## Background
A rental firm lends equipment to packers for a few weeks at a time. It wants a collaborative palletizing workstation: a robot arm that takes cartons from an infeed conveyor and stacks them on two pallets, with people walking beside it. Units move often, are set up by people who are not robot fitters, and get knocked and leaned on.

## Goals
- Lift and place 30 kg cartons of 405 × 296 × 290 mm.
- Fill two pallets of 1,150 × 1,000 × 150 mm to 1.6 m above the floor.
- Place at least four cartons a minute.
- Carry other tools of up to 10 kg at any angle, with their centre of mass within 300 mm of the flange.
- Let a failed arm drive be changed on site with hand tools within four hours.
- Cost no more than EUR 25,000 to make, at 300 units a year.

## Constraints
- Bay, both pallets in place: 3.2 m wide, 2.9 m long.
- Travels as no more than two loads, each through a 1,000 mm door. The whole weighs at most 700 kg. The heavier load is lifted by forks up to 200 mm wide.
- The customer's line delivers cartons 620 mm above the floor.
- Tool interface: ISO 9409-1-50-4-M6.
- Supply: 230 V single phase, 32 A socket, at most 5.8 kW; compressed air at 6 bar.
- No fence. ISO 10218 and ISO/TS 15066 apply.
- Loss of power or air must drop neither arm nor carton. A trapped person must be freed without drive power.
- Indoor halls, 5 to 40 °C, with cardboard dust.

The maker has machining, sheet-metal, welding and assembly shops, and regular suppliers of castings, forgings, mouldings, extrusions, electronics, surface treatment and standard parts.

## Design

## What five layers ask of the arm
A 1.6 m stack is five layers. With the pallets against an 800 mm wide base, the farthest carton's centre lies 1,250 mm from the arm's vertical axis. The cups hang 404 mm below the first wrist's axis. Lifting a top carton 50 mm clear needs 1,342 mm from shoulder to wrist. Links of 850 and 735 mm give 1,585 mm.

| Choice | Taken | Rejected, and why |
|---|---|---|
| Machine | arm between the pallets | gantry: it must span 2,850 mm and still pass a 1,000 mm door |
| Arm | six axes | four-axis linkage: two drives fewer, but it can't tilt the 10 kg tools |
| Support | fixed column | lifting column: needed only if the cups must work above 2.0 m at the farthest carton |
| Drive supply | 48 V | rectified mains: smaller currents, but mains voltage in an arm beside people |

The fixed column also serves the cost aim.

## Standing firm, yet through a door
At full stretch 30 kg gives 30 × 9.81 × 1.727 = 508 N m at the shoulder. With links and gripper the estimate is 1,015 N m.

The arm stands on a 160 × 8 mm square tube inside the control cabinet, so the sheet shell carries none of this. At the drive's peak of 1,530 N m the tube sees 1,530,000 / 199,000 = 7.7 MPa at its cable hole. Stiffness governs: at 1,015 N m it tilts the cups by about 0.4 mm.

Deck, column and column foot weigh 266 kg. On the casters' feet alone they resist 266 × 9.81 × 0.34 = 890 N m, far less than the 1,505 N m of the arm's worst stop. Removable outriggers move the tipping line out to 0.46 m and give 1,200 N m. The other 305 N m take 305 / (9.81 × 0.46) = 68 kg more; load, column head and the arm's bearings, gears and motors alone weigh 69 kg. What knocks and leaning people add is to be worked out. Every further 5 mm of deck would add 43 kg, so it stays at 25 mm, 217 kg. Forks enter from the side, one in a 235 mm pocket.

## Six joints from three drive sizes

| Axis | Needed, N m | Rated / peak | Brake at output | Empty speed |
|---|---|---|---|---|
| Base | 490, loaded stop | 1,090 / 1,530 | 1,520 | 120°/s |
| Shoulder | 1,015 | 1,090 / 1,530 | 1,520 | 120°/s |
| Elbow | 510 | 525 / 840 | 800 | 150°/s |
| Wrist 1 | 60, cups down | 140 / 229 | 224 | 210°/s |
| Wrists 2, 3 | small, cups down | 140 / 229 | 224 | 210°/s |

Each joint has a frameless motor, a 160:1 strain wave gear, a spring-closed brake and two encoders round a hollow tube. The difference between the encoders gives the torque estimate for sensing contact. The base's output bearing takes 1,550 N m of tilting moment, against 1,015 at rest and about 1,505 in the worst stop. That leaves little for the arm's weight on it, so its load and life must be worked out with that weight, then tested.

Loaded at full stretch, the controller allows 1 m/s. Stopping 255 kg m² in 0.3 s takes about 490 N m, so the shoulder needs 1,505 of its 1,530 N m and the cups travel 150 mm. If the arm, once weighed, asks for more, that speed must drop.

The upper arm tube is 118 × 4 mm. At its bored ends, with 3.5 mm of wall, peak torque gives 44 MPa. The 90 × 3 mm forearm tube sees 57 MPa. Its dowel holes can treble that to 172 MPa, under the 240 MPa yield of 6061-T6; fatigue there is to be worked out.

## Keeping the carton on the cups
Two chambers carry 48 cups of 42 N: 2,016 N against a carton's 294 N. One chamber alone gives 1,008 N. Each cup has a self-closing valve, so a torn patch of card doesn't empty the rest.

The cups cover 348 × 290 mm of a 405 × 296 mm top. That leaves 3 mm beside the outer rows, so the conveyor must place the carton well. Its far guide narrows to a 300 mm lane, and an end stop sets the other direction. Twelve rollers at 95 mm pitch keep at least four under a carton. At 110 rpm they carry it at 0.29 m/s.

## What 300 a year allows
A base housing milled from solid would start as a 24 kg block. Pressure-casting dies for five shapes don't pay at this volume. Sand casting needs only patterns and cores, and the three wrists share one.

| Pieces | Material | Process and its demand |
|---|---|---|
| Seven joint housings | A356 | sand cast, milled at three ends; cored walls of 4.5–6 mm |
| Caps, foot | 6061 | milled; corners to suit the cutter |
| Motor sleeves, bearing plates, collars | 6061 | turned, drilled |
| Output flanges | 7075 | turned, drilled, slotted |
| Rotor shafts; cable tubes | 42CrMo4; 420 stainless | turned or sawn, hardened and ground where seals run |
| Link tubes | 6061 | sawn, bored |
| Chambers | 6063 | extruded, so ribs and port pads cost no milling |
| Deck, column foot, gussets | S235 | laser cut, welded |
| Column, outriggers, conveyor bars | S235 | sawn hollow section |
| Cabinet, rails, legs | S235 | laser cut, bent, powder coated |
| Carton guides, end stop | 304 | laser cut, bent; no coating for cartons to rub off |

Gears, bearings, motors, brakes, cups, ejector, rollers and cabinet electrics are bought.

## Power inside, air outside
Two 6.8 mm cores and a 4 mm control cable, 17.6 mm side by side, pass through the larger joints' 22 mm tubes. After a fuse in the forearm thinner cores serve the wrists, whose tubes are 13 mm. The gripper's 10 mm hose can't share those, so hose and valve cable run outside in a 25 mm conduit. It turns in swivels at all five holds, with slack loops at base and wrist and a bow over the elbow.

In the cabinet a 5 kW supply feeds the arm through two contactors in series. A stop brakes the drives first; 0.3 s later it cuts the bus and the brakes' supply.

## Building and mending
Each motor is built in its sleeve on the bench and slid into the housing from the output end. Gear, bearing and flange follow. Dowels are pressed into the bearing's inner ring and the gear's boss before they enter the housing, so the rollers never take the press force.

The base is welded; column and cabinet are bolted on. The arm grows outward from its foot while the harness is threaded, and the caps close last. Conveyor and base separate at one bolted tie. The air hose pulls off, and the motor and sensor cables have plugs at the cabinet's rear: run through glands, they would need an electrician at each move in two loads.

A joint leaves the arm after its harness is unplugged, stripped of its plugs and drawn out, and its radial screws and pull dowels are out. Four screws open a cap to the drive board.

## Check against the brief

| Target | Verdict |
|---|---|
| 30 kg cartons | not yet shown, even with cups down: by estimate, at full stretch the elbow is at 97 % of its rating and the shoulder at 93 %, to be measured; if over, forearm or gripper must be lightened |
| Two pallets, 1.6 m | met; cups reach 2.0 m at the farthest carton |
| Four a minute | to be tested; 15 s a cycle, at speeds lowered with load; missed while someone is near, as 0.17 m/s covers 2.6 m in 15 s and from the conveyor to the carton farthest from it and back is 3.4 m: the buyer must say how often that is |
| 10 kg tools at any angle | met: 10 × 9.81 × 0.48 = 47 N m at the first wrist, plus the wrists' own weight, against 140 |
| Drive change in four hours | to be tested |
| EUR 25,000 | not costed, which must be done before release; fixed column, shared drives and sand castings serve it |
| Bay | met: 2.85 × 2.58 m |
| Door, two loads | met: 800 mm base without outriggers, 879 mm conveyor |
| 700 kg | met at the specified 570 kg; to be weighed |
| Forks of 200 mm | met: pockets of 235 and 262 mm; the cabinet's screws are countersunk, as three plain heads would stand 8 mm below the deck, where the rear fork lifts |
| Infeed at 620 mm | met: 619 mm, on levelling feet |
| ISO 9409-1-50-4-M6 | met: screw circle, 31.5 mm pilot, pin and a rim turned down to 63 mm; at the wrist's own 91 mm it would keep out tools that fit round it |
| 230 V, 32 A, 5.8 kW | socket met: 25 A at 5.8 kW; the draw with every supply at full load has no margin and is to be tested: 5,360 W delivered leaves 440 W for losses, and if they are higher the controller must cap the arm's power |
| Air at 6 bar | met at the 6 bar regulator; the pressure lost between it and the ejector is to be worked out |
| Fence-free standards | missed at 1 m/s: 255 / 1.727² = 85 kg and the 75 kg behind a shin, which the lowest cartons can strike, act as 40 kg, for which ISO/TS 15066 allows 260 / √(60,000 × 40) = 0.17 m/s; missed too by the wrist's 39 mm gap at the cabinet, outriggers without switches and travel limits that aren't safety-rated; the rest to be tested |
| Power or air loss | brakes exceed every static load with cups down; vacuum holding time to be tested |
| Freeing a person | with the arm's bus dead but mains on, a held button releases one axis, to be tested; missed if the mains fails, as nothing then lifts the brakes |
| 5–40 °C, dust | filtered fan; its flow for the drive supply's losses and the shunt's 500 W at 40 °C is to be worked out, then tested |

These weak spots stay open:
- A 30 kg load held sideways asks an estimated 155–195 N m of the wrists, above their rating but below their peak. The controller must exclude it.
- Beyond about 160° of base travel the conduit can brush the top layer. The pallets need 117°, so the controller must stop the base short of 160°.
- With all three wrists near their ends at once the wrist loop is too short, so the controller must bar that pose too.

Next steps, none yet in the model that follows; all hold up its release:
1. A battery must feed the controller, its screen and the joints' boards and brakes for the release button when the mains fails; its size is to be worked out.
2. Laser scanners must hold the arm to 0.17 m/s while someone is near; four a minute is to be tested with them. How heads, which it must not strike, are kept clear is to be worked out.
3. At the nearest cartons the wrist clears the cabinet by only about 39 mm. Stops on the base must hold the pallets out until an arm's 120 mm is left (ISO 13854); the longer reach is to be worked out.
4. A switch on each outrigger must keep the drives off until it is bolted in, or the base may tip. How it tells a bolted outrigger from one only pushed in is to be worked out.
5. An air tank behind a non-return valve must give the arm time to set its carton down; the holding test sizes it.
6. The arm has no hard stops; software limits its travel. These limits must be safety-rated (ISO 10218); how controller and encoders check each other for that is to be worked out.

design.py (build123d, millimetres) builds the pieces and their assembly, and ends with product, the parts list, where each made piece names the folder of its shop programs. Its other words: bodies: what moves as one, the first standing still; joins: how the copies of a body hold; joints: a tree, each at 0 in the pose drawn; stops: copies that meet at the end of a range; couples: gears, screws, belts and cables; cables: drawn only; order: each copy with the way it comes from, and how far; show: about six seconds of the product at work; yearly: how many are made in a year; spec: the ratings, loads, sizes and flows of such a product; drives: what moves each axis; tools: tool points with their payload. Part 1 of 5:

FILE: design.py
"""Collaborative palletizing workstation: six-axis arm for 30 kg on a control cabinet, vacuum gripper and infeed conveyor."""

import math
from dataclasses import dataclass
from functools import cache
from typing import NamedTuple

from build123d import *


# ---------------------------------------------------------------- threads and screws
PITCH = {2.5: 0.45, 3: 0.5, 4: 0.7, 5: 0.8, 6: 1, 8: 1.25, 10: 1.5, 12: 1.75, 16: 2}
CLEAR = {2.5: 2.9, 3: 3.4, 4: 4.5, 5: 5.5, 6: 6.6, 8: 9, 10: 11, 12: 13.5}  # ISO 273
CAP_HEAD = {2.5: 4.5, 3: 5.5, 4: 7, 5: 8.5, 6: 10, 8: 13, 10: 16, 12: 18}  # ISO 4762
KEY = {2.5: 2, 3: 2.5, 4: 3, 5: 4, 6: 5, 8: 6, 10: 8, 12: 10}
SUNK_HEAD, BUTTON_HEAD = 2.24, 1.75  # times the thread: ISO 10642, ISO 7380
NUT = {6: (10, 5.2), 8: (13, 6.8), 12: (18, 10.8), 16: (24, 14.8)}  # ISO 4032: across flats, height
THIN_NUT = (24, 8)  # ISO 4035 M16
LEAD_IN = 0.5
EDGE_BREAK = 0.3  # ground on the cut edges of sheet and plate that a hand meets.
SLIP = 0.02  # play a side at a pilot
SPIGOT_PLAY = 0.05  # a side, in a socket
PRESS = 0.007  # a side: m5 on a journal, m6 on a dowel
DOWEL_ROOM = 0.3  # in a hole that a dowel only passes
DOWEL_SLOT = 1  # how much longer than wide a dowel's radial slot is
TUBE_PRESS, SHRINK_FIT = 0.006, 0.002  # a cable tube: a side in its bearing; the share of its diameter by which the flange is shrunk on
LIP = 0.15  # a side: what a rubber seal is larger than its seat and smaller than its shaft
BOND = 0.04  # glue line

# ---------------------------------------------------------------- skeleton
BASE_X, ARM_FACE = 220, 1050
UPPER_ARM, FOREARM = 850, 735
SWING, LEAN, DROOP = 14, 31, 31


# ---------------------------------------------------------------- joints
class Socket(NamedTuple):
    """The mouth of a housing, which takes a spigot and holds it by a ring of radial screws and an index pin."""
    outer: float
    r: float
    depth: float
    rim: float  # the spigot's wall
    m: float
    screw: float
    places: int
    pin: float


LARGE_SOCKET = Socket(88.5, 79, 26, 14, 6, 20, 12, 6)
MEDIUM_SOCKET = Socket(72.5, 64.5, 24, 11, 5, 16, 12, 5)
SMALL_SOCKET = Socket(45.5, 40.5, 15, 8.5, 4, 12, 8, 4)
ARM_SOCKET = Socket(68, 59, 24, 10, 6, 16, 12, 6)
SINK = 0.5  # radial screws lie this far under the skin


class Ring(NamedTuple):
    """Screws or dowels on a pitch circle."""
    pcd: float
    count: int
    m: float
    length: float
    first: float = 0


class Tail(NamedTuple):
    """Rear bearing, encoders and board behind the motor."""
    name: str
    bearing: tuple  # bore, outside, width
    tube_bearing: tuple  # it carries the cable tube between the two encoders
    tube_bore: float
    shaft_bore: float
    posts: Ring  # standoffs of the encoders and the board
    ring: float  # encoder rings, outside
    reader: float  # read head boards, outside
    board: tuple  # outside, cable hole
    plugs: tuple  # radius of the motor's plug on the board, and of the brake's
    stage: tuple  # the row of power transistors: its radius, and the length and width of the pad on it
    wire: float  # 48 V cores: 16 mm2 up to the forearm's fuse, 4 mm2 beyond it

    @property
    def tube(self):
        return self.tube_bearing[0]


class Brake(NamedTuple):
    """Each slips just under its gear's peak torque."""
    name: str
    outside: float
    length: float
    torque: float
    screws: Ring


ARM_TAIL = Tail("Arm", (40, 52, 7), (25, 32, 4), 22, 30, Ring(100, 3, 3, 25, 60), 58, 64, (116, 30), (47, 40), (32, 39, 11), 6.8)
WRIST_TAIL = Tail("Wrist", (25, 37, 7), (15, 21, 4), 13, 17, Ring(60, 3, 3, 25, 60), 36, 40, (73, 20), (27.5, 24), (19, 26, 6), 3.6)
BOARD_T, PLATE_T, PLATE_PILOT, ENCODER_T, WASHER_T = 1.6, 8, 2, 5, 1
READ_GAP, ENCODER_PLATE_T, SPACER_L, STANDOFF_THREAD, SET_SCREW = 0.3, 5, 7, 10, (3, 6)
PAD_T, PAD_GAP = 1.5, 2.1  # the thermal pad, and the gap from drive board to cap; transistors 1 high squeeze it by a quarter
CONTROL_CABLE, FUSE_HOLDER = 4, (50, 24, 18)
LEAD_AT, BRAKE_LEAD_AT, READER_TAB_AT, READER_TURN, SET_SCREW_AT = 120, 225, 30, 240, 240  # degrees from the branch


@dataclass(frozen=True)
class Size:
    """One size of joint. Its z runs from the output seam to the cap, its x along the branch."""
    name: str
    r: float  # barrel
    bay: float  # the lobe opposite the branch reaches this radius
    bay_z: float
    branch_z: float
    parting: float  # where the cap's slanted seam crosses the axis
    top: float
    wall: float
    cap_wall: float
    cap_edge: float
    cap_screw: tuple  # thread, length, grip
    grooves: tuple  # count, pitch, width, depth
    socket: Socket
    # the drive
    tail: Tail
    gear: tuple  # frame size, ratio, pitch diameter, outside of the circular spline
    face: float  # z of the output bearing's face
    inner: tuple  # its inner ring: outside, bore, z of its back
    rows: int  # of rollers
    spline: tuple  # z of the circular spline's two faces
    pilot: tuple  # of the circular spline: diameter, length
    boss: tuple  # of the flexspline: diameter, thickness
    cam: tuple  # wave generator's hub: thickness, bore, z of its back
    bulkhead: tuple  # of the housing: z of its two faces, bore
    mount_screws: Ring  # through output bearing, spline and sleeve into the bulkhead
    output_screws: Ring
    cam_screws: Ring
    plate_screws: Ring
    dowels: tuple  # the one that clocks the gear in its housing, and those that carry the torque beside the output screws
    o_ring: tuple  # bore, cord
    seal: tuple  # bore, outside, width
    bearing: tuple  # front bearing: bore, outside, width
    motor: tuple  # outside, stack, air gap diameter, rotor bore, end winding
    lead: tuple  # the motor's three leads: diameter of each, of their hole, and the radius at which they rise
    sleeve: float
    brake: Brake
    rating: tuple  # motor N m and rpm; joint rated N m, at 70 % efficiency, and the gear's peak; tilting N m of the output bearing
    grams: tuple  # output bearing, gear set, stator, rotor

    @property
    def gear_end(self):
        return self.spline[1]

    @property
    def seal_z(self):
        return self.cam[2] + 1

    @property
    def bearing_z(self):
        return self.seal_z + self.seal[2] + 2

    @property
    def floor(self):
        return self.bearing_z + self.bearing[2]

    @property
    def nose(self):
        """Radius of the sleeve's end that reaches into the dished wave generator; 0 where the hub is flat."""
        return (self.bearing[1] if self.bearing_z < self.gear_end else self.seal[1]) / 2 + 3 if self.seal_z < self.gear_end - SLEEVE_PILOT else 0

    @property
    def stack_z(self):
        return self.floor + self.motor[4] + 1.5

    @property
    def sleeve_end(self):
        return self.stack_z + self.motor[1] + self.motor[4] + 1.5 + PLATE_PILOT

    @property
    def brake_z(self):
        return self.sleeve_end + PLATE_T

    @property
    def post(self):
        return self.brake.length + 1 + ENCODER_T

    @property
    def ring_z(self):
        return self.brake_z + self.post - READ_GAP - ENCODER_T

    @property
    def levels(self):
        """Undersides of the two read heads and the drive board."""
        second = self.brake_z + self.post + BOARD_T + ENCODER_PLATE_T
        return self.brake_z + self.post, second, second + BOARD_T + SPACER_L


# The gears are catalogue high-torque cup component sets of sizes 50, 40 and 25, with their outsides, lengths, bosses and bolt circles.
# The leads are of 10, 6 and 1.5 mm2, for 57, 34 and 13 A rms at rated torque and 78, 54 and 21 A at peak.
LARGE = Size("Large", 89, 121, 40, 100, 180, 240, 6, 5, 8, (4, 35, 26), (9, 10.5, 5, 2.5), LARGE_SOCKET,
             ARM_TAIL, (50, 160, 127, 170), 9, (126, 40, 41), 2, (86, 104), (135, 4), (80, 14), (10, 35, 87), (114, 132, 132),
             Ring(150, 16, 8, 120, 11.25), Ring(60, 8, 10, 60), Ring(42, 4, 4, 16, 45), Ring(121.5, 3, 3, 14, 90), (Ring(150, 1, 8, 45, 90), Ring(66, 4, 8, 50, 22.5)),
             (100, 2), (50, 62, 7), (55, 72, 9), (115, 48, 87, 72, 6), (5.4, 14, 48), 128, Brake("Arm", 90, 22, 9.5, Ring(80, 3, 3, 30, 30)),
             (10, 3200, 1090, 1530, 1550), (6000, 3200, 1560, 700))
MEDIUM = Size("Medium", 73, 103, 24, 82, 147, 212, 5.5, 5, 6, (4, 45, 36), (9, 9, 4, 2.5), MEDIUM_SOCKET,
              ARM_TAIL, (40, 160, 102, 135), 7, (96, 32, 24), 1, (62, 75), (110, 4), (64, 10), (10, 35, 67), (83, 101, 108),
              Ring(120, 16, 6, 90, 11.25), Ring(50, 8, 8, 40), Ring(42, 4, 4, 16, 45), Ring(100, 3, 3, 14, 90), (Ring(120, 1, 6, 36, 90), Ring(52, 4, 6, 32, 22.5)),
              (78, 2), (50, 62, 7), (55, 72, 9), (94, 40, 71, 58, 6), (4.3, 11.5, 39), 106, Brake("Elbow", 76, 19, 5, Ring(68, 3, 3, 25, 30)),
              (4.7, 4000, 525, 840, 450), (2800, 1700, 960, 380))
SMALL = Size("Small", 46, 62, 28, 80, 130, 164, 4.5, 3.5, 4, (3, 25, 18), (9, 5.5, 3, 1.5), SMALL_SOCKET,
             WRIST_TAIL, (25, 160, 63, 85), 5, (62, 20, 17), 1, (44, 51), (67, 3), (40, 9), (7, 20, 48), (57, 72, 67),
             Ring(75, 16, 4, 65, 11.25), Ring(30, 6, 5, 30), Ring(25, 4, 2.5, 12, 45), Ring(61, 3, 2.5, 12, 90), (Ring(75, 1, 3, 24, 90), Ring(30, 3, 5, 26, 30)),
             (46, 1.5), (30, 40, 5), (35, 44, 5), (56, 30, 42, 34, 4), (2.1, 6.5, 24), 66, Brake("Wrist", 52, 17, 1.4, Ring(45, 3, 3, 25, 30)),
             (1.25, 5600, 140, 229, 156), (720, 420, 270, 95))
SEAM = 0.6  # running gap between a housing and the next
SLANT = 9  # of the cap's seam
GASKET = 0.8  # squeezed from 1
LOBE = (62, 0.3, -0.55, 1.04, 152, 0.22)  # the barrel ends at this angle; the flanks' ends and width, in barrel radii; the bay begins at this angle; corner radius
CAP_SCREW_AT = (38, -0.42)  # the front pair's angle; the flank pair's x, in barrel radii
BAY_SLOPE = 8  # of the bay's underside
CROWN_GROOVE = (3, 25)  # the cooling grooves run on over a cap's crown: how far, in radii of its edge, and their slope
PILOT_DEPTH, MOUTH_PLAY = 14, 0.07  # the mouth round the output bearing: its depth behind the bearing's face, and its play a side, which flange sealant fills
SLEEVE_PILOT = 2  # into the circular spline
CORE_STOCK = 2.5
BULKHEAD_COVE = 8  # in base, shoulder and elbow, where the bulkhead runs into the branch's wall


class Housing(NamedTuple):
    size: Size
    branch: float
    socket: Socket  # at the branch's end
    nose: float = 0  # the forearm root has no drive; its barrel runs on this far to a second socket


BASE_HOUSING = Housing(LARGE, 122, LARGE_SOCKET)
SHOULDER_HOUSING = Housing(LARGE, 160, ARM_SOCKET)
ELBOW_HOUSING = Housing(MEDIUM, 104, ARM_SOCKET)
ROOT_HOUSING = Housing(MEDIUM, 108, MEDIUM_SOCKET, 36)
WRIST_HOUSING = Housing(SMALL, 62, SMALL_SOCKET)

# ---------------------------------------------------------------- foot, links, tool
FOOT_W, FOOT_T, FOOT_H, FOOT_BOLTS, FOOT_DOWELS = 184, 30, 130, 152, 166
FOOT_PADS = ((0, 80, 78), (-90, 70, 56))  # facing angle, width, top
COVER_T, COVER_Z, COVER_MARGIN, COVER_WINDOW = 2, 20, 2, 20
UPPER_TUBE, UPPER_COLLAR, FORE_TUBE = (118, 4), (124, 36), (90, 3)  # walls
FORE_COLLAR, TUBE_LAP, WRIST_LAP = 6, 70, 40  # the bonded laps bear 2 MPa at peak torque
LAP_STOCK, LAP_GAP, LAP_PIN, LAP_PIN_AT = 0.5, 0.1, (6, 8), 20  # a side: bored out of the tube's ends, glue line; the dowel that clocks each collar and its place
TOOL_FLANGE_T, TOOL_SCREWS, TOOL_PIN, TOOL_PILOT = 30, Ring(50, 4, 6, 25, 45), Ring(50, 1, 6, 16), 31.5  # ISO 9409-1-50-4-M6
TOOL_PIN_DEPTH, TOOL_RIM = 9, (63, 8)  # the rim's diameter and length
STEM_D, STEM_L, STEM_FLANGE, STEM_FLANGE_T = 36, 187, 63, 14
STEM_TIES, TIE_ROOM = (60, 100), 1  # below the tool flange; a side round the conduit's tail, which turns in them
HOLDER_AT, HOLDER_REACH, HOLDER_Z, HOLDER_W = 135, 60, (-52, -36, -24), 20  # the conduit's holder behind the stem: angle, radius, its ring and its foot
CARRIER = (220, 250, 8)
CARRIER_SCREWS = [(x, y) for x in (-95, 95) for y in (-108, -58, 58, 108)]
CHAMBER, CHAMBER_Y = (346, 135, 50), 83
CHAMBER_WALL, PORT_PAD, SCREW_RIB = 2.5, 7.5, (10, 14)
END_CAP_T, END_SCREWS = 12, (121, 34)
CUP_D, CUP_H, CUP_GRID = 40, 49, (44, 42, 8, 3)
CUP_VALVE = (7, 10)  # in each cup's nipple
CUP_PORT, HOSE_PORT = (9.73, 0.907), (13.16, 1.337)  # G1/8 and G1/4, ISO 228
PORT_X, EJECTOR, EJECTOR_AT = 150, (130, 44, 66), (-25, -83)
GRIPPER_TURN = -4
CONDUIT, GUIDE_D, GUIDE_W, BAND_W, BAND_T, BAND_BEAD = 25, 76, 26, 20, 0.8, 4
UPPER_GUIDES, FORE_GUIDE = ((184, -97), (732, -93)), (535, -62)  # along the link, degrees round it
GUIDE_BALL, BALL_TILTS = (50, 34), (0, 0, 25)
SWIVEL, SWIVEL_COLLAR = (28.6, 16), (31.6, 5)  # the sleeve that turns in gland and holder, and its collar: across, length
SWIVEL_RING, SWIVEL_PLAY = 36, 0.2  # the ring round it; play a side, of sleeves and balls

# ---------------------------------------------------------------- base
DECK_X, DECK_W, DECK_T, DECK_Z, DECK_CORNER = (-480, 905), 800, 25, 150, 50
UNDER_H, UNDER_T = 82, 6
CHANNEL_X, FORK_WALL_X, SKIRT_W = (95, 385), 620, 550
SLEEVE, SLEEVE_X, OUTRIGGER, OUTRIGGER_Y, OUTRIGGER_FOOT = (90, 4), -432, (80, 4), (230, 645), 612
OUTRIGGER_BOLTS, OUTRIGGER_BOLTS_UP = (250, 380), 60  # they clamp the outrigger to the sleeve's rear wall, which takes the foot's load on edge
PLAY_SCREWS, PLAY_SCREWS_UP = (300, 340, 380), 18  # they take up the outrigger's side play, and keep it from rolling
HARNESS_HOLE, DECK_PORT = 25, (710, 0)  # in column and deck, each with a bush
CASTERS = [(x, side * y) for x, y in ((790, 350), (-215, 335)) for side in (-1, 1)]
CASTER_H, CASTER_PAD, CASTER_PLATE, CASTER_BOLTS = 105, 96, 90, 70
CASTER_TRAIL, CASTER_WHEEL = 42, 58  # the front pair swivel 4 clear of the skirt

# ---------------------------------------------------------------- cabinet
CAB_X, CAB_W, SHEET, CAB_CORNER = (10, 900), 540, 2, 36
SLOPE_TOP, SLOPE_FOOT, HOOD_SEAM, SHELL_FLANGE = 686, 752, 90, 34
SHELL_BOLTS = (-200, 0, 200)
DOOR = [(370, 184), (858, 184), (858, 735), (662, 1014), (370, 1014)]
DOOR_GAP = 3
FRAME_OUT, FRAME_IN, REBATE, DOOR_SEAL = 20, 15, 4, (4, 13, 6)  # the frame behind the door's seam, and the foam on the door: its two edges and free height
HINGE_OFF, HINGE_BACK, HINGE_L, HINGE_NECK, HINGE_Z = 30, 14, 36, (49, 6), (880, 360)  # swan necks round the frame
DOOR_RIB_AT, DOOR_STILE_AT, DOOR_RAILS = (600, 590), (825, 465), ((-1, 240), (-1, 935), (1, 240), (1, 690))
LATCH_AT, LATCH, LATCH_CUT, LATCH_PIVOT, TONGUE = (790, 596), (35, 130), (26, 116), 42, 80
KEEPER, LATCH_PLAY, TONGUE_RAMP = (30, 15, 40), 0.1, 3
FRAME_BACK = REBATE + SHEET
LATCH_BACK = -SHEET - FRAME_BACK - KEEPER[1] - LATCH_PLAY
BUTTON_TRAVEL, LEGEND = 3, (29, 32, 1.5)  # the legend plate: width, height above the button's axis, thickness
SCREEN, SCREEN_CUT, SCREEN_DEPTH, SCREEN_AT = (320, 255), (300, 235), 42, (-80, 158)  # on the panel: across, down from its top edge
BUTTONS = {"start": (-180, 323), "stop": (-112, 323), "reset": (-44, 323), "emergency": (22, 323), "lamp": (186, 213), "isolator": (183, 107)}
PANEL_HOLE, DOMES = 22.5, [(610, -200), (610, 200)]
VENT, VENT_AT, VENT_HOLE, FAN, FAN_SCREWS = 148, (-142, 268), 112, (120, 38), 105
VENT_MAT = (124, 7)
OUTLET_AT, GLAND_Z, RELEASE_AT, REGULATOR_AT, REGULATOR_BOLTS = (0, 880), 215, (130, 900), (30, 340), 24  # on the rear panel
GLANDS = {"mains": (-225, 20), "motor": (-180, 20), "sensor": (-135, 16), "air": (100, 20)}  # place, thread
GLAND_SIZES = {20: (25, 27, 10.2, 26, 6), 16: (19, 23, 5.2, 22, 5), 32: (38, 3, CONDUIT + 2, 38, 5)}  # across, height (the elbow's flange only), bore; the locknut's flats and height
VENT_THREAD = 11
CABLE_PLUG = (12, 8, 50)  # of the conveyor's motor and sensor: the nose's diameter, its depth in the socket, and how far the plug stands out
CONDUIT_AT, CONDUIT_HOLE, ROOF_GAP = (245, 150), 32.5, 1.5
GLAND_BEND, GLAND_AIM = (33, 45), -35  # the conduit's gland is an elbow: radius, angle; it points away from the pallet
COLUMN, COLUMN_FOOT, COLUMN_BOLTS, COLUMN_HEAD, GUSSET = (160, 8), (330, 20), 280, (24.5, 180), (75, 180, 10)
COLUMN_BORE, COLUMN_PORT_Z, DOWEL_DEPTH = 50, 420, 12.5
SOCKET_BOLTS, PLUG = 50, (42, 60)  # the arm's connector on the column head
BACKPLATE, BACKPLATE_AT, BACKPLATE_STUDS, BACKPLATE_OFF = (440, 500, 4), (615, 470), (410, 470), 20
RAIL_UP, RAIL_DOWN = 175, -170
DIN_RAILS = {"DIN rail": ((0, RAIL_UP), 400), "Power rail": ((130, RAIL_DOWN), 168)}  # top-hat rail IEC 60715, 35 x 7.5
RAIL_UNITS = {"breaker": ((-171, RAIL_UP), 36, 82, 70), "filter": ((-126, RAIL_UP), 50, 90, 70), "logic": ((-68, RAIL_UP), 63, 125, 114), "relay": ((-10, RAIL_UP), 45, 99, 114),
              "control": ((30, RAIL_UP), 18, 82, 70), "branch": ((60, RAIL_UP), 36, 82, 70), "terminals": ((152, RAIL_UP), 72, 60, 46),
              "bus": ((72, RAIL_DOWN), 27, 90, 70), "contactor": ((114, RAIL_DOWN), 55, 110, 120)}  # place, width, height, depth
CONTACTOR_PITCH = 56
BOX_UNITS = {"supply": ((-55, 0), 300, 190, 90), "drive": ((160, 20), 70, 130, 110), "controller": ((-80, -170), 220, 110, 70)}
SHUNT, SHUNT_Z = ((0, 0), 120, 240, 60), 800  # on the column, which takes its heat, and just under the air's outlet
EAR, EARTH_AT, BOSS_D = 12, (200, 120), 14
EARTH_STUDS = {"shell": (320, -CAB_W / 2, 300), "door": (460, -CAB_W / 2, 300), "column": (BASE_X + COLUMN[0] / 2, 0, 560)}
MAINS_PLUG_AT = (120, 340)  # on the deck

# ---------------------------------------------------------------- conveyor, pallet
BELT_X, BELT_Y, WEB_Y = (-1625, -482), 80, 330
RAIL_Z, RAIL_FLANGE, RAIL_LIP, RAIL_T = (530, 632), 35, 20, 3
ROLLER_D, ROLLER_X, ROLLER_PITCH, ROLLERS, ROLLER_Z = 50, -1575, 95, 12, 594
GROOVES_Y, DRIVEN = (280, 296, 312), 5  # two for the belts from roller to roller, one for the drive belt
ROLLER_BELT, DRIVE_BELT, BELT_STRETCH = (6, 37), (8, 33), 1.12  # cord, groove diameter
COVER_Y, COVER_SKIRT, COVER_BOLTS, ROLLER_GAP = 268, 67, (-475, 0, 475), 1.5
GUARD_W, GUARD_Z, GUARD_OFF, GUARD_BOLTS = 110, (390, 564), 27, (74, 520)
BELT_TRAY_W, BELT_TRAY_H, BELT_TRAY_BOLT, BELT_TRAY_END = 68, 21, 12, (53, 62)
LEG_X, LEG_W, LEG_Y, LEG_Z, LEG_FLANGE, LEG_T = (-1510, -610), 68, 364, (120, 425), (62, 42), 3
UPPER_LEG_Z, LEG_BOLTS, LEG_PLATE = 300, (318, 358), (6, 16)
BAR, BAR_Z, FOOT_Y = (40, 45, 2.5), (122, 250), 335
LEG_SPREADER, STRINGER_END, STRINGER_BOLTS, FOOT_NUT_Z = (12, 500), (110, 4), 80, 40
TIE_T, TIE_ARM, TIE_STRIP, TIE_BOLTS = 4, 36, 30, (-230, -30, 170, 370)  # it holds the conveyor's front feet to the deck
TIE_WINDOW = 28  # for the head and the key of each outrigger screw that the tie covers
POST_X, POST, POST_Z, ROD_Z, ROD = {-1: (-1396, -820), 1: (-1338, -900, -680)}, (45, 20), (532, 730), 698, (12, 215)
GUIDE_X, GUIDE_Y, GUIDE_Z, GUIDE_LIP = (-1660, -560), 222, (636, 752), 20
# The far guide leads each carton into a lane 4 wider than itself, and so under the cups.
LANE, FLARE, FAR_GUIDE_X, FAR_GUIDE_T, FAR_ROD = 300, 140, (-1362, -1310, -950), 5, 325
VALVE_Y = 130
STOP_Z, STOP_BOLTS, RAIL_END_T = (514, 768), (555, 608), 8
HANGER_W, HANGER_Z, HANGER_FLANGE, HANGER_BOLTS = 235, (297, 564), 20, 140
TRAY_BAR, TRAY_BAR_X, TRAY_BAR_Z = 20, 90, 320
MOTOR_PLATE, MOTOR_Y, MOTOR_UP, MOTOR_BOLTS = (200, 220, 10), 184, 80, (110, 90)
CARTON, CARD = (405, 296, 290), 3
PALLET, PALLET_AT, STACK_AT = (1150, 1000, 150), (765, 425), (695, 455)

UP, DOWN = (0, 0, 1), (0, 0, -1)
ON = (Align.CENTER, Align.CENTER, Align.MIN)
UNDER = (Align.CENTER, Align.CENTER, Align.MAX)


# ================================================================ sketches and holes
def polar(r, angle):
    return r * math.cos(math.radians(angle)), r * math.sin(math.radians(angle))


def spots(ring):
    return [polar(ring.pcd / 2, ring.first + k * 360 / ring.count) for k in range(ring.count)]


def grid(dx, dy, centre=(0, 0)):
    return [(centre[0] + i * dx / 2, centre[1] + j * dy / 2) for i in (-1, 1) for j in (-1, 1)]


def cut_corners(points):
    """Corners (r, z); a third number is a chamfer there."""
    out = []
    for before, (r, z, *edge), after in zip(points[-1:] + points, points, points[1:] + points[:1]):
        for other in (before, after) if edge else ():
            step = edge[0] / math.hypot(other[0] - r, other[1] - z)
            out.append((r + (other[0] - r) * step, z + (other[1] - z) * step))
        if not edge:
            out.append((r, z))
    return out


def outline(points, plane=Plane.XZ):
    """A closed outline as a sketch; on Plane.XZ it is half the section of a round piece."""
    points = cut_corners(points)
    if sum(a[0] * b[1] - b[0] * a[1] for a, b in zip(points, points[1:] + points[:1])) < 0:
        points.reverse()
    with BuildSketch(plane) as sketch:
        Polygon(*points, align=None)
    return sketch.sketch


def band(bore, outside, z0, z1):
    return [(bore / 2, z0), (outside / 2, z0), (outside / 2, z1), (bore / 2, z1)]


def block(x, y, z, mode=Mode.ADD):
    """A box between the given limits."""
    with Locations((sum(x) / 2, sum(y) / 2, sum(z) / 2)):
        Box(abs(x[1] - x[0]), abs(y[1] - y[0]), abs(z[1] - z[0]), mode=mode)


def peg(at, along, d, length, mode=Mode.ADD):
    with Locations(Plane(at, z_dir=along)):
        Cylinder(d / 2, length, align=ON, mode=mode)


class Bore(NamedTuple):
    at: tuple
    along: tuple
    d: float
    depth: float
    through: bool = True
    tap: float = 0
    thread: float = 0
    sink: float = 0
    ream: bool = False


def clear(points, z, along, m, depth, sunk=False):
    return [Bore((*p, z), along, CLEAR[m], depth, sink=SUNK_HEAD * m * sunk) for p in points]


def tapped(points, z, along, m, thread, through=False, pitch=None):
    pitch = pitch or PITCH[m]
    return [Bore((*p, z), along, m - pitch, thread if through else thread + 3 * pitch, through, m, thread) for p in points]


def reamed(ring, z, along, depth, through=True):
    return [Bore((*p, z), along, ring.m, depth, through, ream=True) for p in spots(ring)]


def moved(holes, plane):
    """Holes that are given on a plane, in the piece's coordinates."""
    return [h._replace(at=tuple(plane.from_local_coords(h.at)), along=tuple(plane.from_local_coords(h.along) - plane.origin)) for h in holes]


def drill(holes):
    """Cuts the holes out of the piece that is being built."""
    for kind in dict.fromkeys(h[2:] for h in holes):
        d, depth, _, tap, thread, sink, _ = kind
        with Locations(*[Plane(h.at, z_dir=-Vector(h.along)) for h in holes if h[2:] == kind]):
            if depth > thread:
                Cylinder(d / 2, depth, align=UNDER, mode=Mode.SUBTRACT)
            if tap:
                Cylinder(tap / 2, thread, align=UNDER, mode=Mode.SUBTRACT)
            if sink:
                Cone(d / 2, sink / 2, (sink - d) / 2, align=UNDER, mode=Mode.SUBTRACT)
                Cylinder(sink / 2, 2 * SINK, align=ON, mode=Mode.SUBTRACT)


def socket_ways(socket):
    """The directions of the radial screws; the last is the index pin's."""
    return [Vector(*polar(1, (k + 0.5) * 360 / socket.places), 0) for k in range(socket.places)]


def socket_holes(socket):
    """In a socket whose rim lies on z = 0 and whose floor lies below."""
    *screws, pin = socket_ways(socket)
    low, wall = Vector(0, 0, -socket.depth / 2), socket.outer - socket.r
    return ([Bore(tuple(low + w * (socket.outer - SINK)), tuple(-w), CLEAR[socket.m], wall, sink=SUNK_HEAD * socket.m) for w in screws]
            + [Bore(tuple(low + pin * socket.outer), tuple(-pin), socket.pin, wall + 1, ream=True)])


def spigot_holes(socket):
    *screws, pin = socket_ways(socket)
    low, depth = Vector(0, 0, -socket.depth / 2), socket.rim + 0.5
    return ([Bore(tuple(low + w * socket.r), tuple(-w), socket.m - PITCH[socket.m], depth, True, socket.m, depth) for w in screws]
            + [Bore(tuple(low + pin * socket.r), tuple(-pin), socket.pin, depth, ream=True)])


def socket_section(socket):
    r = socket.r
    return [(0, -socket.depth), (r, -socket.depth), (r, -LEAD_IN), (r + LEAD_IN, 0), (0, 0)]


class Fold(NamedTuple):
    """A bent sheet: the corners of its right-hand face in XZ, with its length along Y."""
    corners: list
    t: float
    length: float
    radii: tuple = ()  # inside; 1.5 thicknesses if left out

    @property
    def inside(self):
        return self.radii or (1.5 * self.t,) * (len(self.corners) - 2)


def folded(fold):
    """The section of a bent sheet, on the plane where its length ends."""
    points = [Vector(*p) for p in fold.corners]
    left = [Vector(a.Y - b.Y, b.X - a.X).normalized() for a, b in zip(points, points[1:])]
    inner = [p + (a + b) * (fold.t / (1 + a.dot(b))) for p, a, b in zip(points, left[:1] + left, left + left[-1:])]
    with BuildSketch(Plane.XZ.offset(-fold.length / 2)) as sketch:
        Polygon(*[(p.X, p.Y) for p in points + inner[::-1]], align=None)
        for outside, inside, a, b, r in zip(points[1:], inner[1:], left, left[1:], fold.inside):
            if a.cross(b).Z < 0:
                outside, inside = inside, outside
            fillet(sketch.vertices().sort_by_distance(inside)[0], r)
            fillet(sketch.vertices().sort_by_distance(outside)[0], r + fold.t)
    return sketch.sketch


def channel(width, flange, t, length):
    """A U that lies on its back."""
    return Fold([(-width / 2, flange), (-width / 2, 0), (width / 2, 0), (width / 2, flange)], t, length)


def box_section(w, h, wall):
    """Hollow section EN 10219."""
    with BuildSketch() as sketch:
        RectangleRounded(w, h, 2 * wall)
        RectangleRounded(w - 2 * wall, h - 2 * wall, wall, mode=Mode.SUBTRACT)
    return sketch.sketch


# ================================================================ housings and caps
@cache
def lobed(s, inset=0):
    """The section of a housing and its cap: round toward the branch, with two flanks and a bay behind."""
    barrel, front, back, wide, bay, corner = LOBE
    with BuildSketch() as sketch:
        with BuildLine():
            CenterArc((0, 0), s.r, -barrel, 2 * barrel)
            CenterArc((0, 0), s.bay, bay, 360 - 2 * bay)
            for side in (1, -1):
                Polyline(polar(s.r, side * barrel), (front * s.r, side * wide * s.r), (back * s.r, side * wide * s.r), polar(s.bay, side * bay))
        make_face()
        fillet(sketch.vertices(), corner * s.r)
        if inset:
            offset(amount=-inset)
    return sketch.sketch


def parting_plane(s, lift=0):
    return Plane((0, 0, s.parting + lift), x_dir=(math.cos(math.radians(SLANT)), 0, math.sin(math.radians(SLANT))), z_dir=(-math.sin(math.radians(SLANT)), 0, math.cos(math.radians(SLANT))))


def parting_z(s, x):
    return s.parting + x * math.tan(math.radians(SLANT))


def cap_spots(s):
    """The four cap screws: x, y and the angle toward which their slots open."""
    angle, flank = CAP_SCREW_AT
    inset = s.cap_screw[0] + 0.5
    return [p for side in (1, -1) for p in ((*polar(s.r - inset, side * angle), side * angle), (flank * s.r, side * (LOBE[3] * s.r - inset), side * 90))]


def slot_width(s):
    return 2 * s.cap_screw[0]


def cutter_corner(s):
    return 10.5 if s.tail is ARM_TAIL else 6.5


@cache
def room(s, wall):
    """The hollow of a housing or cap, with bosses for the cap screws and corners that a cutter leaves."""
    inside = lobed(s, wall)
    with BuildSketch() as sketch:
        add(inside)
        with Locations(*[p[:2] for p in cap_spots(s)]):
            Circle(slot_width(s) / 2 + 2, mode=Mode.SUBTRACT)
        offset(amount=-cutter_corner(s))
        offset(amount=cutter_corner(s))
    return sketch.sketch


def groove_floors(s):
    """The cooling grooves in the bay: y, and x of the floor."""
    count, pitch, _, depth = s.grooves
    return [(y, depth - math.sqrt(s.bay**2 - y**2)) for y in [(k - count // 2) * pitch for k in range(count)]]


def cut_grooves(s):
    with Locations(*[(x, y, 0) for y, x in groove_floors(s)]):
        Box(20, s.grooves[2], s.top + 1, align=(Align.MAX, Align.CENTER, Align.MIN), mode=Mode.SUBTRACT)


def branch_plane(h):
    return Plane((h.branch, 0, h.size.branch_z), x_dir=DOWN, z_dir=(1, 0, 0))


def nose_plane(h):
    return Plane((0, 0, -h.nose), x_dir=(1, 0, 0), z_dir=DOWN)


def branch_section(h, wall=0):
    """Half the branch from the joint's axis to its socket's floor; it tapers where the socket is the smaller."""
    root, end = h.size.socket.outer - wall, h.socket.outer - wall
    taper = [(root, h.size.r / 3 - h.branch), (end, -h.socket.depth - 4)] if root != end else []
    return [(0, 5 - h.branch), (root, 5 - h.branch), *taper]


def ring_top(h):
    """Where the socket or the pilot bore at the output end gives way to the hollow."""
    return h.size.socket.depth - h.nose + 8 if h.nose else h.size.face + PILOT_DEPTH


def ring_bore(h):
    """It clears output bearing, spline and sleeve down to the bulkhead."""
    return h.size.socket.r - 5 if h.nose else h.size.gear[3] / 2 + 0.25


def mouth_bore(s):
    return s.gear[3] / 2 + 0.5 + MOUTH_PLAY


def bulkhead_stock(s):
    """The large bulkhead's bore is left as cast."""
    return 0 if s is LARGE else CORE_STOCK


def bulkhead_webs(h):
    """They fill the two wedges between the bulkhead's rim and the branch's wall, where the arm's moment enters, and end in coves."""
    s = h.size
    half = [(h.branch + z, r) for r, z in [*branch_section(h, s.wall)[1:], (h.socket.outer - s.wall, 0)]]
    with BuildSketch() as sketch:
        Rectangle(s.r, 2 * s.r, align=(Align.MIN, Align.CENTER))
        with BuildSketch(mode=Mode.SUBTRACT):
            Polygon(*[(x, -y) for x, y in half], *half[::-1], align=None)
            Circle(s.r - s.wall + 1, mode=Mode.SUBTRACT)
            offset(amount=-BULKHEAD_COVE)
            offset(amount=BULKHEAD_COVE)
        Circle(s.r - s.wall, mode=Mode.SUBTRACT)
    return sketch.sketch


def bulkhead(h):
    """The wall on which the drive is screwed, as cast. It leads the motor's heat into the barrel and the grooved bay."""
    s, (seat, back, bore) = h.size, h.size.bulkhead
    with BuildPart() as part:
        with BuildSketch(Plane.XY.offset(seat + 0.5)):
            add(lobed(s, s.wall - 1))
            if s is not SMALL:
                add(bulkhead_webs(h))
        extrude(amount=back - seat - 0.5)
        with BuildSketch(Plane.XY.offset(back)):
            Rectangle(2 * s.bay, 2 * s.bay, align=(Align.MAX, Align.CENTER))
            Circle(LOBE[3] * s.r, mode=Mode.SUBTRACT)
        extrude(amount=seat + 0.5 + s.wall - back, mode=Mode.SUBTRACT)
        peg((0, 0, seat - CORE_STOCK), UP, 2 * ring_bore(h) - 2, CORE_STOCK + 1)
        peg((0, 0, 0), UP, bore - 2 * bulkhead_stock(s), back, Mode.SUBTRACT)
    return part.part


def bay_rise(s):
    return (s.bay - s.r) * math.tan(math.radians(BAY_SLOPE))


def housing_skin(h, stock=0):
    """The outside of a housing, with stock on its three ends."""
    s = h.size
    end = (-h.nose if h.nose else SEAM) - stock
    rise = bay_rise(s)
    with BuildPart() as part:
        with BuildSketch(Plane.XY.offset(s.bay_z - 2)):
            add(lobed(s))
        extrude(amount=s.top - s.bay_z)
        revolve(outline([(0, s.bay_z - 1), (s.r - 3, s.bay_z - 1), (s.bay - 4, s.bay_z + rise), (s.bay + 2, s.bay_z + rise + 6), (s.bay + 2, 2 * s.top), (0, 2 * s.top)]), Axis.Z, mode=Mode.INTERSECT)
        peg((0, 0, end), UP, 2 * s.socket.outer, s.bay_z + 2 - end)
        split(bisect_by=parting_plane(s, stock), keep=Keep.BOTTOM)
        plane = branch_plane(h)
        revolve(plane * outline([*branch_section(h), (h.socket.outer, stock), (0, stock)]), Axis(plane.origin, plane.z_dir))
    return part.part


def housing_core(h, past=1):
    """The cored hollow of a housing, which runs this far past its three ends."""
    s, plane = h.size, branch_plane(h)
    mouth, barrel = h.socket.r - 5, s.r - s.wall - 0.3 if h.nose else ring_bore(h) - CORE_STOCK
    wall = None if h.nose else bulkhead(h)
    with BuildPart() as part:
        behind, floor = -h.socket.depth - 5, s.bay_z - 1 + s.wall
        with BuildSketch(Plane.XY.offset(floor)):
            add(lobed(s, s.wall))
        extrude(amount=s.branch_z + 6 - floor)
        revolve(outline([(s.r - 3, floor), (s.bay, floor), (s.bay, floor + bay_rise(s) + 1.5)]), Axis.Z, mode=Mode.SUBTRACT)
        revolve(plane * outline([*branch_section(h, s.wall), (h.socket.outer - s.wall, behind + 1.5), (0, behind + 1.5)]), Axis(plane.origin, plane.z_dir))
        split(bisect_by=Plane.XY.offset(max(ring_top(h), s.branch_z - s.r) + 1), keep=Keep.TOP)
        peg(plane.from_local_coords((0, 0, behind)), (1, 0, 0), 2 * mouth, past - behind)
        peg((0, 0, ring_top(h)), UP, 2 * barrel, s.branch_z - ring_top(h) - 2)
        with BuildSketch(Plane.XY.offset(s.branch_z + 6)):
            add(room(s, s.wall))
        extrude(amount=parting_z(s, s.r) + past - s.branch_z - 6)
        peg((0, 0, -h.nose - past), UP, 2 * (ring_bore(h) if h.nose else barrel), ring_top(h) + h.nose + past + 1)
        if wall:
            add(wall, mode=Mode.SUBTRACT)
    return part.part


def housing_cap_holes(s):
    m, length, grip = s.cap_screw
    return [h for x, y, _ in cap_spots(s) for h in tapped([(x, y)], parting_z(s, x) + 1, DOWN, m, length - grip + 2)]


def housing_mount_holes(s):
    ring, (seat, back, _) = s.mount_screws, s.bulkhead
    return tapped(spots(ring), seat, UP, ring.m, back - seat, through=True) + reamed(s.dowels[0], seat, UP, back - seat)


def housing_radial_holes(h):
    return moved(socket_holes(h.socket), branch_plane(h)) + (moved(socket_holes(h.size.socket), nose_plane(h)) if h.nose else [])


def make_housing(h):
    s = h.size
    skin, core = housing_skin(h), housing_core(h)
    with BuildPart() as part:
        add(skin)
        add(core, mode=Mode.SUBTRACT)
        for socket, plane in [(h.socket, branch_plane(h))] + [(s.socket, nose_plane(h))] * bool(h.nose):
            revolve(plane * outline(socket_section(socket)), Axis(plane.origin, plane.z_dir), mode=Mode.SUBTRACT)
        if not h.nose:
            mouth, (seat, back, bore) = mouth_bore(s), s.bulkhead
            revolve(outline([(0, SEAM), (mouth + LEAD_IN, SEAM), (mouth, SEAM + LEAD_IN), (mouth, ring_top(h)), (ring_bore(h), ring_top(h)), (ring_bore(h), seat), (bore / 2, seat),
                             (bore / 2, back + 0.5), (0, back + 0.5)]), Axis.Z, mode=Mode.SUBTRACT)
            drill(housing_mount_holes(s))
        cut_grooves(s)
        drill(housing_cap_holes(s) + housing_radial_holes(h))
    return part.part


def cap_seat(s, x):
    """The height at which a cap screw's head bears."""
    return parting_z(s, x) + s.cap_screw[2]


def cap_holes(s):
    return [h for x, y, _ in cap_spots(s) for h in clear([(x, y)], cap_seat(s, x), DOWN, s.cap_screw[0], s.cap_screw[2] + 1)]


def cap_ceiling(s):
    return s.top - s.cap_wall + 1


def over_stage(t):
    """The patch of the drive board that holds the power transistors."""
    r, length, width = t.stage
    with BuildSketch() as sketch:
        with Locations(Rot(0, 0, LEAD_AT) * Pos(r, 0)):
            Rectangle(width, length)
    return sketch.sketch


def pedestal_z(s):
    """The face of the boss that takes the transistors' heat into the cap."""
    return s.levels[2] + BOARD_T + PAD_GAP


def crown_reach(s):
    return CROWN_GROOVE[0] * s.cap_edge


def crown_groove_planes(s):
    """The floor of each groove on the crown, from where it runs out."""
    return [Pos(x - s.grooves[3] + crown_reach(s), y, s.top) * Rot(0, -CROWN_GROOVE[1], 0) for y, x in groove_floors(s)]


@cache
def cap_dome(s):
    """The hollow round the boss."""
    with BuildSketch() as sketch:
        add(room(s, s.cap_wall))
        Circle(s.bay - crown_reach(s), mode=Mode.INTERSECT)
        offset(amount=-cutter_corner(s) + 0.2)
        offset(amount=cutter_corner(s) - 0.2)
    return sketch.sketch


def make_cap(s):
    with BuildPart() as part:
        with BuildSketch(Plane.XY.offset(s.top)):
            add(lobed(s))
        extrude(amount=s.bay_z - s.top)
        fillet(part.faces().sort_by(Axis.Z)[-1].edges(), s.cap_edge)
        extrude(Pos(0, 0, pedestal_z(s)) * room(s, s.cap_wall), amount=-s.top, mode=Mode.SUBTRACT)
        extrude(Pos(0, 0, pedestal_z(s)) * cap_dome(s), amount=cap_ceiling(s) - pedestal_z(s), mode=Mode.SUBTRACT)
        extrude(Pos(0, 0, pedestal_z(s)) * over_stage(s.tail), amount=cap_ceiling(s) - pedestal_z(s))
        split(bisect_by=parting_plane(s, GASKET), keep=Keep.TOP)
        for x, y, angle in cap_spots(s):
            with BuildSketch(Plane.XY.offset(cap_seat(s, x))):
                with Locations(Location((x, y), angle) * Pos(10, 0)):
                    SlotCenterToCenter(20, slot_width(s))
            extrude(amount=s.top, mode=Mode.SUBTRACT)
        cut_grooves(s)
        with Locations(*crown_groove_planes(s)):
            Box(2 * crown_reach(s), s.grooves[2], crown_reach(s), align=(Align.MAX, Align.CENTER, Align.MIN), mode=Mode.SUBTRACT)
        drill(cap_holes(s))
    return part.part

def make_cap_gasket(s):
    """Flat, in the plane of the seam."""
    stretch = 1 / math.cos(math.radians(SLANT))
    with BuildPart() as part:
        with BuildSketch():
            add(lobed(s, 0.5))
            add(room(s, s.wall), mode=Mode.SUBTRACT)
            with Locations(*[p[:2] for p in cap_spots(s)]):
                Circle(CLEAR[s.cap_screw[0]] / 2, mode=Mode.SUBTRACT)
            scale(by=(stretch, 1, 1), about=(0, 0, 0))
        extrude(amount=1)
    return part.part


# ================================================================ the drive's made pieces
def output_flange_section(s):
    """Its hub centres the output bearing and the flexspline, and is a long seat for the cable tube."""
    k, web, tube, hub, end = s.socket, s.face, s.tail.tube / 2 * (1 - SHRINK_FIT), s.inner[1] / 2 - SLIP, s.inner[2] + 4
    return [(s.tail.tube_bore / 2, -web, LEAD_IN), (k.r - k.rim, -web), (k.r - k.rim, -k.depth), (k.r - SPIGOT_PLAY, -k.depth, LEAD_IN), (k.r - SPIGOT_PLAY, 0, LEAD_IN),
            (s.inner[0] / 2 - 1, 0), (s.inner[0] / 2 - 1, web, LEAD_IN), (hub, web), (hub, end, LEAD_IN), (tube, end, 0.3), (tube, 2 - web), (s.tail.tube_bore / 2, 2 - web)]


def o_ring_groove(s):
    """Middle diameter, width and depth: the cord is squeezed by a fifth."""
    bore, cord = s.o_ring
    return bore + cord, cord * 4 / 3, cord * 0.8


def dowel_slot(ring):
    """A radial slot for the ring's first dowel: it takes torque on its flanks, and leaves the centring to the pilot."""
    with BuildSketch() as sketch:
        with PolarLocations(ring.pcd / 2, 1, ring.first):
            SlotCenterToCenter(DOWEL_SLOT, ring.m + 2 * SLIP)
    return sketch.sketch


def output_flange_holes(s):
    """One dowel clocks the flange in its slot; the others tie the bearing to the flexspline, and have room here."""
    dowels = s.dowels[1]
    return clear(spots(s.output_screws), s.face, DOWN, s.output_screws.m, 2 * s.face) + [Bore((*p, s.face), DOWN, dowels.m + DOWEL_ROOM, 2 * s.face) for p in spots(dowels)[1:]]


def make_output_flange(s):
    middle, width, depth = o_ring_groove(s)
    with BuildPart() as part:
        revolve(outline(output_flange_section(s)), Axis.Z)
        revolve(outline(band(middle - width, middle + width, s.face - depth, s.face)), Axis.Z, mode=Mode.SUBTRACT)
        extrude(dowel_slot(s.dowels[1]), amount=s.face, both=True, mode=Mode.SUBTRACT)
        drill(output_flange_holes(s) + spigot_holes(s.socket))
    return part.part


def cable_tube_ends(s):
    return 2 - s.face, s.levels[1] + BOARD_T + READ_GAP + ENCODER_T + LEAD_IN


def make_cable_tube(s):
    """It is hardened, since a seal runs on it."""
    (start, end), bore, r = cable_tube_ends(s), s.tail.tube_bore / 2, s.tail.tube / 2 + TUBE_PRESS
    with BuildPart() as part:
        revolve(outline([(bore, start), (r, start, LEAD_IN), (r, end, LEAD_IN), (bore, end, 0.3)]), Axis.Z)
    return part.part


def motor_sleeve_section(s):
    g, pilot, flange, stator = s.gear_end, s.pilot[0] / 2 - SLIP, s.gear[3] / 2 - 0.25, s.motor[0] / 2 + BOND
    seal, seat, relief, lip = s.seal[1] / 2, s.bearing[1] / 2 + SLIP, sum(s.bearing[:2]) / 4 + 1, s.bearing_z - 2
    nose = [(s.nose, s.seal_z, LEAD_IN), (s.nose, g - SLEEVE_PILOT)] if s.nose else []
    return [(seal, s.seal_z, LEAD_IN), *nose, (pilot, g - SLEEVE_PILOT, LEAD_IN), (pilot, g), (flange, g, 0.3), (flange, s.bulkhead[0], LEAD_IN), (s.sleeve / 2, s.bulkhead[0]),
            (s.sleeve / 2, s.sleeve_end, 0.3), (stator, s.sleeve_end, 0.3), (stator, s.stack_z), (stator - 1.5, s.stack_z), (stator - 1.5, s.floor),
            (seat, s.floor, LEAD_IN), (seat, s.bearing_z), (relief, s.bearing_z), (relief, lip + 1), (seal - 1.5, lip + 1), (seal - 1.5, lip), (seal, lip)]


def motor_sleeve_holes(s):
    """Its pilot alone centres it in the circular spline; the gear's dowel passes with a screw's clearance."""
    plate = s.plate_screws
    return (clear(spots(s.mount_screws) + spots(s.dowels[0]), s.gear_end, UP, s.mount_screws.m, s.bulkhead[0] - s.gear_end)
            + tapped(spots(plate), s.sleeve_end, DOWN, plate.m, plate.length - PLATE_T + 1.5))


def make_motor_sleeve(s):
    with BuildPart() as part:
        revolve(outline(motor_sleeve_section(s)), Axis.Z)
        drill(motor_sleeve_holes(s))
    return part.part


def brake_seat(t):
    """The shaft's diameter in the brake's hub, and its width across the two flats."""
    return t.bearing[0] - 1, t.bearing[0] - 3


def encoder_seat(t):
    return t.bearing[0] - 4


def rotor_shaft_section(s):
    """The seal's track is hardened, and thinner than the front journal, so that the bearing passes over it freely."""
    t, cam = s.tail, s.cam[2]
    bore, pilot, track, front, hub, rear = t.shaft_bore / 2, s.cam[1] / 2 - SLIP, s.seal[0] / 2, s.bearing[0] / 2 + PRESS, s.motor[3] / 2 - BOND, t.bearing[0] / 2 + PRESS
    brake, ring, collar = brake_seat(t)[0] / 2 - SLIP, encoder_seat(t) / 2 - SLIP, front + 1.5
    stack_end, rear_z, end = s.stack_z + s.motor[1], s.sleeve_end - PLATE_PILOT, s.ring_z + ENCODER_T - LEAD_IN
    shoulder = [(collar, s.floor + 2), (hub + 2, s.floor + 2), (hub + 2, s.stack_z)] if hub + 2 > collar + 0.5 else [(collar, s.stack_z)]
    return [(bore, cam - 4), (pilot, cam - 4, 0.3), (pilot, cam), (track, cam, LEAD_IN), (track, s.bearing_z - 0.5), (front, s.bearing_z - 0.5, LEAD_IN), (front, s.floor), (collar, s.floor),
            *shoulder, (hub, s.stack_z), (hub, stack_end, LEAD_IN), (rear + 2, stack_end), (rear + 2, rear_z), (rear, rear_z),
            (rear, s.brake_z + 2), (brake, s.brake_z + 2), (brake, s.ring_z), (ring, s.ring_z), (ring, end, 0.3), (bore, end)]


def rotor_shaft_holes(s):
    cam = s.cam_screws
    return tapped(spots(cam), s.cam[2], UP, cam.m, cam.length - s.cam[0] + 1.5)


def make_rotor_shaft(s):
    across = brake_seat(s.tail)[1] / 2 - SLIP
    with BuildPart() as part:
        revolve(outline(rotor_shaft_section(s)), Axis.Z)
        for side in (1, -1):
            block((side * across, side * s.r), (-s.r, s.r), (s.brake_z + 2, s.top), Mode.SUBTRACT)
        drill(rotor_shaft_holes(s))
    return part.part


def bearing_plate_section(s):
    pilot, seat, z = s.motor[0] / 2 + BOND - SLIP, s.tail.bearing[1] / 2 + 0.01, s.sleeve_end - PLATE_PILOT
    lip, outside = z + s.tail.bearing[2] + WASHER_T, max(s.sleeve / 2, s.tail.posts.pcd / 2 + 3)
    return [(seat, z, LEAD_IN), (pilot, z, 0.3), (pilot, s.sleeve_end), (outside, s.sleeve_end), (outside, s.brake_z, 0.3), (seat - 3, s.brake_z), (seat - 3, lip), (seat, lip)]


def bearing_plate_holes(s):
    depth, (_, hole, r) = PLATE_T + PLATE_PILOT, s.lead
    return (clear(spots(s.plate_screws), s.brake_z, DOWN, s.plate_screws.m, depth) + tapped(spots(s.tail.posts) + spots(s.brake.screws), s.brake_z, DOWN, 3, depth, through=True)
            + [Bore((*polar(r, LEAD_AT), s.brake_z), DOWN, hole, depth)])


def make_bearing_plate(s):
    with BuildPart() as part:
        revolve(outline(bearing_plate_section(s)), Axis.Z)
        drill(bearing_plate_holes(s))
    return part.part


def spider(t, hub, corner):
    """A hub with an arm to each post."""
    with BuildSketch() as sketch:
        Circle(hub / 2)
        with PolarLocations(t.posts.pcd / 4, 3, t.posts.first):
            SlotCenterToCenter(t.posts.pcd / 2, 7)
        if corner:
            fillet([v for v in sketch.vertices() if abs(Vector(v).length - hub / 2) < 0.01 and abs(v.Y) > 1], corner)
    return sketch.sketch


def encoder_plate_holes(t):
    return clear(spots(t.posts), ENCODER_PLATE_T, DOWN, 3, ENCODER_PLATE_T)


def encoder_plate_bores(t):
    """Radii of the seat for the tube's bearing, and of the shoulder under it."""
    return t.tube_bearing[1] / 2 + SLIP, t.tube_bearing[1] / 2 - 1


def make_encoder_plate(t):
    """It lies between the two read heads, and keeps the cable tube and its ring true to them."""
    seat, shoulder = encoder_plate_bores(t)
    with BuildPart() as part:
        extrude(spider(t, t.reader, 4.5), amount=ENCODER_PLATE_T)
        revolve(outline([(0, 0), (shoulder, 0), (shoulder, 1), (seat, 1), (seat, ENCODER_PLATE_T - 0.3), (seat + 0.3, ENCODER_PLATE_T), (0, ENCODER_PLATE_T)]), Axis.Z, mode=Mode.SUBTRACT)
        drill(encoder_plate_holes(t))
    return part.part


def make_drive_board(t):
    with BuildPart() as part:
        with BuildSketch():
            Circle(t.board[0] / 2)
            Circle(t.board[1] / 2, mode=Mode.SUBTRACT)
            with Locations(*spots(t.posts)):
                Circle(1.6, mode=Mode.SUBTRACT)
        extrude(amount=BOARD_T)
    return part.part


# ================================================================ the drive's bought pieces
def raceway(r, z0, z1, depth, gap=0, rows=1):
    """The line between two bearing rings, from z0 to z1."""
    middles = [z0 + (z1 - z0) * (k + 0.5) / rows for k in range(rows)]
    return [(r + gap, z0), *[p for z in middles for p in ((r + gap, z - depth - gap / 2), (r + depth + 1.5 * gap, z), (r + gap, z + depth + gap / 2))], (r + gap, z1)]


def output_raceway(s, gap=0):
    return raceway(s.inner[0] / 2, s.face, s.inner[2], (s.inner[2] - s.face) / 8 / s.rows, gap, s.rows)


def make_output_bearing_outer(s):
    body, cup, pilot, z = s.gear[3] / 2, s.gear[2] / 2 + 0.8, s.pilot[0] / 2 + SLIP, s.spline[0]
    mouth, dowel = s.face + PILOT_DEPTH - 1, s.dowels[0]
    with BuildPart() as part:
        revolve(outline([*output_raceway(s, 0.05), (cup, s.inner[2]), (cup, z - s.pilot[1] - 0.3), (pilot, z - s.pilot[1] - 0.3), (pilot, z), (body, z, LEAD_IN), (body, mouth),
                         (body + 0.5, mouth - 0.5), (body + 0.5, s.face)]), Axis.Z)
        drill(clear(spots(s.mount_screws), s.face, UP, s.mount_screws.m, z - s.face) + reamed(dowel, z, DOWN, 1.5 * dowel.m + 1))
    return part.part


def make_output_bearing_inner(s):
    face, (_, bore, back) = s.face, s.inner
    with BuildPart() as part:
        revolve(outline([*output_raceway(s), (bore / 2, back), (bore / 2, face)]), Axis.Z)
        drill(clear(spots(s.output_screws), face, UP, s.output_screws.m, back - face) + reamed(s.dowels[1], face, UP, back - face))
    return part.part


def make_circular_spline(s):
    """Its pilot enters the output bearing, and its recess takes the motor sleeve's."""
    bore, pilot, outside, (z0, z1) = s.gear[2] / 2 + 0.5, s.pilot[0] / 2, s.gear[3] / 2, s.spline
    with BuildPart() as part:
        revolve(outline([(bore, z0 - s.pilot[1]), (pilot, z0 - s.pilot[1], 0.3), (pilot, z0), (outside, z0), (outside, z1), (pilot, z1), (pilot, z1 - SLEEVE_PILOT - 0.3), (bore, z1 - SLEEVE_PILOT - 0.3)]), Axis.Z)
        drill(clear(spots(s.mount_screws), z0, UP, s.mount_screws.m, z1 - z0) + reamed(s.dowels[0], z0, UP, z1 - z0))
    return part.part


def flexspline_holes(s):
    return tapped(spots(s.output_screws), s.inner[2], UP, s.output_screws.m, s.boss[1], through=True)


def make_flexspline(s):
    r, z, bore, boss, teeth = s.gear[2] / 2, s.inner[2], s.inner[1] / 2, s.boss[0] / 2, s.spline[0] - s.pilot[1] + 1
    with BuildPart() as part:
        revolve(outline([(bore, z), (boss, z), (boss, z + 1.5), (r, z + 1.5), (r, teeth), (r + 0.4, teeth), (r + 0.4, s.gear_end - 3),
                         (r - 1, s.gear_end - 3), (r - 1, z + 2.5), (boss, z + 2.5), (boss, z + s.boss[1]), (bore, z + s.boss[1])]), Axis.Z)
        drill(flexspline_holes(s) + reamed(s.dowels[1], s.inner[2], UP, s.boss[1]))
    return part.part


def make_wave_generator(s):
    r, rim, (thickness, bore, back) = s.gear[2] / 2 - 1.05, s.gear_end - 3, s.cam
    dish = [(s.nose + 1, back), (s.nose + 1, rim)] if s.nose else []
    front, hub = s.spline[0] - s.pilot[1] - 1, max(0.75 * r, s.nose + 5)
    with BuildPart() as part:
        revolve(outline([(bore / 2, back), *dish, (r, rim), (r, front), (hub, front), (hub, back - thickness), (bore / 2, back - thickness)]), Axis.Z)
        drill(clear(spots(s.cam_screws), back, DOWN, s.cam_screws.m, thickness))
    return part.part


def make_stator(s):
    outside, stack, gap, _, winding = s.motor
    with BuildPart() as part:
        revolve(outline(band(gap, outside, 0, stack)), Axis.Z)
        revolve(outline([(r, z, 1.5) for r, z in band(gap + 2, outside - 5, -winding, stack + winding)]), Axis.Z)
    return part.part


def make_rotor(s):
    _, stack, gap, bore, _ = s.motor
    with BuildPart() as part:
        revolve(outline(band(bore, gap - 1.2, 0, stack)), Axis.Z)
    return part.part


def make_bearing_ring(size, outer):
    bore, outside, width = size
    edge = outside / 2 if outer else bore / 2
    with BuildPart() as part:
        revolve(outline([*raceway((bore + outside) / 4 - 0.3, 0, width, 1, 0.05 * outer), (edge, width), (edge, 0)]), Axis.Z)
    return part.part


def seal_sizes(s):
    """Bore, outside and width of the seal round the rotor shaft, and of the one round the cable tube."""
    return s.seal, (s.tail.tube, s.cam[1], s.cam[0] / 2 - 1)


def make_lip_seal(size):
    r, outside, width = size[0] / 2, size[1] / 2, size[2]
    wall = min(1.2, (outside - r) / 4)
    with BuildPart() as part:
        revolve(outline([(outside + LIP, 0), (outside + LIP, width), (r + wall / 2, width), (r - LIP, width / 4), (r + wall / 2, 0), (r + wall, 0), (r + 1.5 * wall, width - wall),
                         (outside - wall, width - wall), (outside - wall, 0)]), Axis.Z)
    return part.part


def make_bush(hole, length, closed=False):
    """Lines a hole for wires, or stops it; its collar lies under z = 0."""
    r = hole / 2 - BOND
    with BuildPart() as part:
        revolve(outline([(r - 0.8, -1), (r + 3, -1), (r + 3, 0), (r, 0), (r, length, 0.3), (r - 0.8, length)]), Axis.Z)
        if closed:
            peg((0, 0, -1), UP, hole, 1)
    return part.part


def make_o_ring(s):
    with BuildPart() as part:
        Torus(sum(s.o_ring) / 2, s.o_ring[1] / 2)
    return part.part


def make_wave_washer(t):
    """At its working height."""
    with BuildPart() as part:
        revolve(outline(band(t.bearing[1] - 5, t.bearing[1] - 0.6, 0, WASHER_T)), Axis.Z)
    return part.part


def make_brake(s):
    """Coil, springs, armature and pressure plate, with a notch for the motor's leads."""
    _, outside, length, _, screws = s.brake
    bore, disc = s.tail.bearing[0] / 2 + 2.6, screws.pcd / 2 - 3
    with BuildPart() as part:
        revolve(outline([(bore, 0), (outside / 2, 0), (outside / 2, length, 1), (bore, length), (bore, length - 2.9), (disc, length - 2.9), (disc, length - 6.1), (bore, length - 6.1)]), Axis.Z)
        with Locations(Rot(0, 0, LEAD_AT) * Pos(disc - 1, 0, 0)):
            Box(outside, s.lead[1] + 2, length, align=(Align.MIN, Align.CENTER, Align.MIN), mode=Mode.SUBTRACT)
        drill(clear(spots(screws), length, DOWN, 3, length))
    return part.part


def make_brake_disc(s):
    (seat, across), length = brake_seat(s.tail), s.brake.length
    with BuildPart() as part:
        peg((0, 0, 2), UP, s.tail.bearing[0] + 5, length - 2)
        peg((0, 0, length - 6), UP, s.brake.screws.pcd - 9, 3)
        with BuildSketch():
            Circle(seat / 2)
            Rectangle(across, seat + 2, mode=Mode.INTERSECT)
        extrude(amount=length + 1, mode=Mode.SUBTRACT)
    return part.part


def ring_set_screw(t, bore):
    """The radial hole of an encoder ring's set screw."""
    m = SET_SCREW[0]
    return moved(tapped([(0, 0)], t.ring / 2, DOWN, m, (t.ring - bore) / 2 + 0.2, through=True), Plane((0, 0, ENCODER_T / 2), z_dir=(*polar(1, SET_SCREW_AT), 0)))


def make_encoder_ring(t, bore, hub=0):
    """An output ring has a hub that stands on the tube's bearing, and so sets its reading gap."""
    with BuildPart() as part:
        revolve(outline(band(bore, t.ring, 0, ENCODER_T)), Axis.Z)
        if hub:
            revolve(outline(band(bore, bore + 2.2, -hub, 0)), Axis.Z)
        drill(ring_set_screw(t, bore))
    return part.part


def make_read_head(t):
    with BuildPart() as part:
        with BuildSketch():
            add(spider(t, t.reader, 0))
            with Locations(Rot(0, 0, READER_TAB_AT) * Pos(t.reader / 2, 0)):
                Rectangle(10, 7)
            Circle(t.tube / 2 + 2, mode=Mode.SUBTRACT)
            with Locations(*spots(t.posts)):
                Circle(1.6, mode=Mode.SUBTRACT)
        extrude(amount=BOARD_T)
    return part.part


def make_lead_bush(s):
    """Lines the bearing plate's hole for the motor's leads."""
    with BuildPart() as part:
        revolve(outline(band(s.lead[1] - 1.2, s.lead[1] - 2 * BOND, 0, PLATE_T + PLATE_PILOT)), Axis.Z)
    return part.part
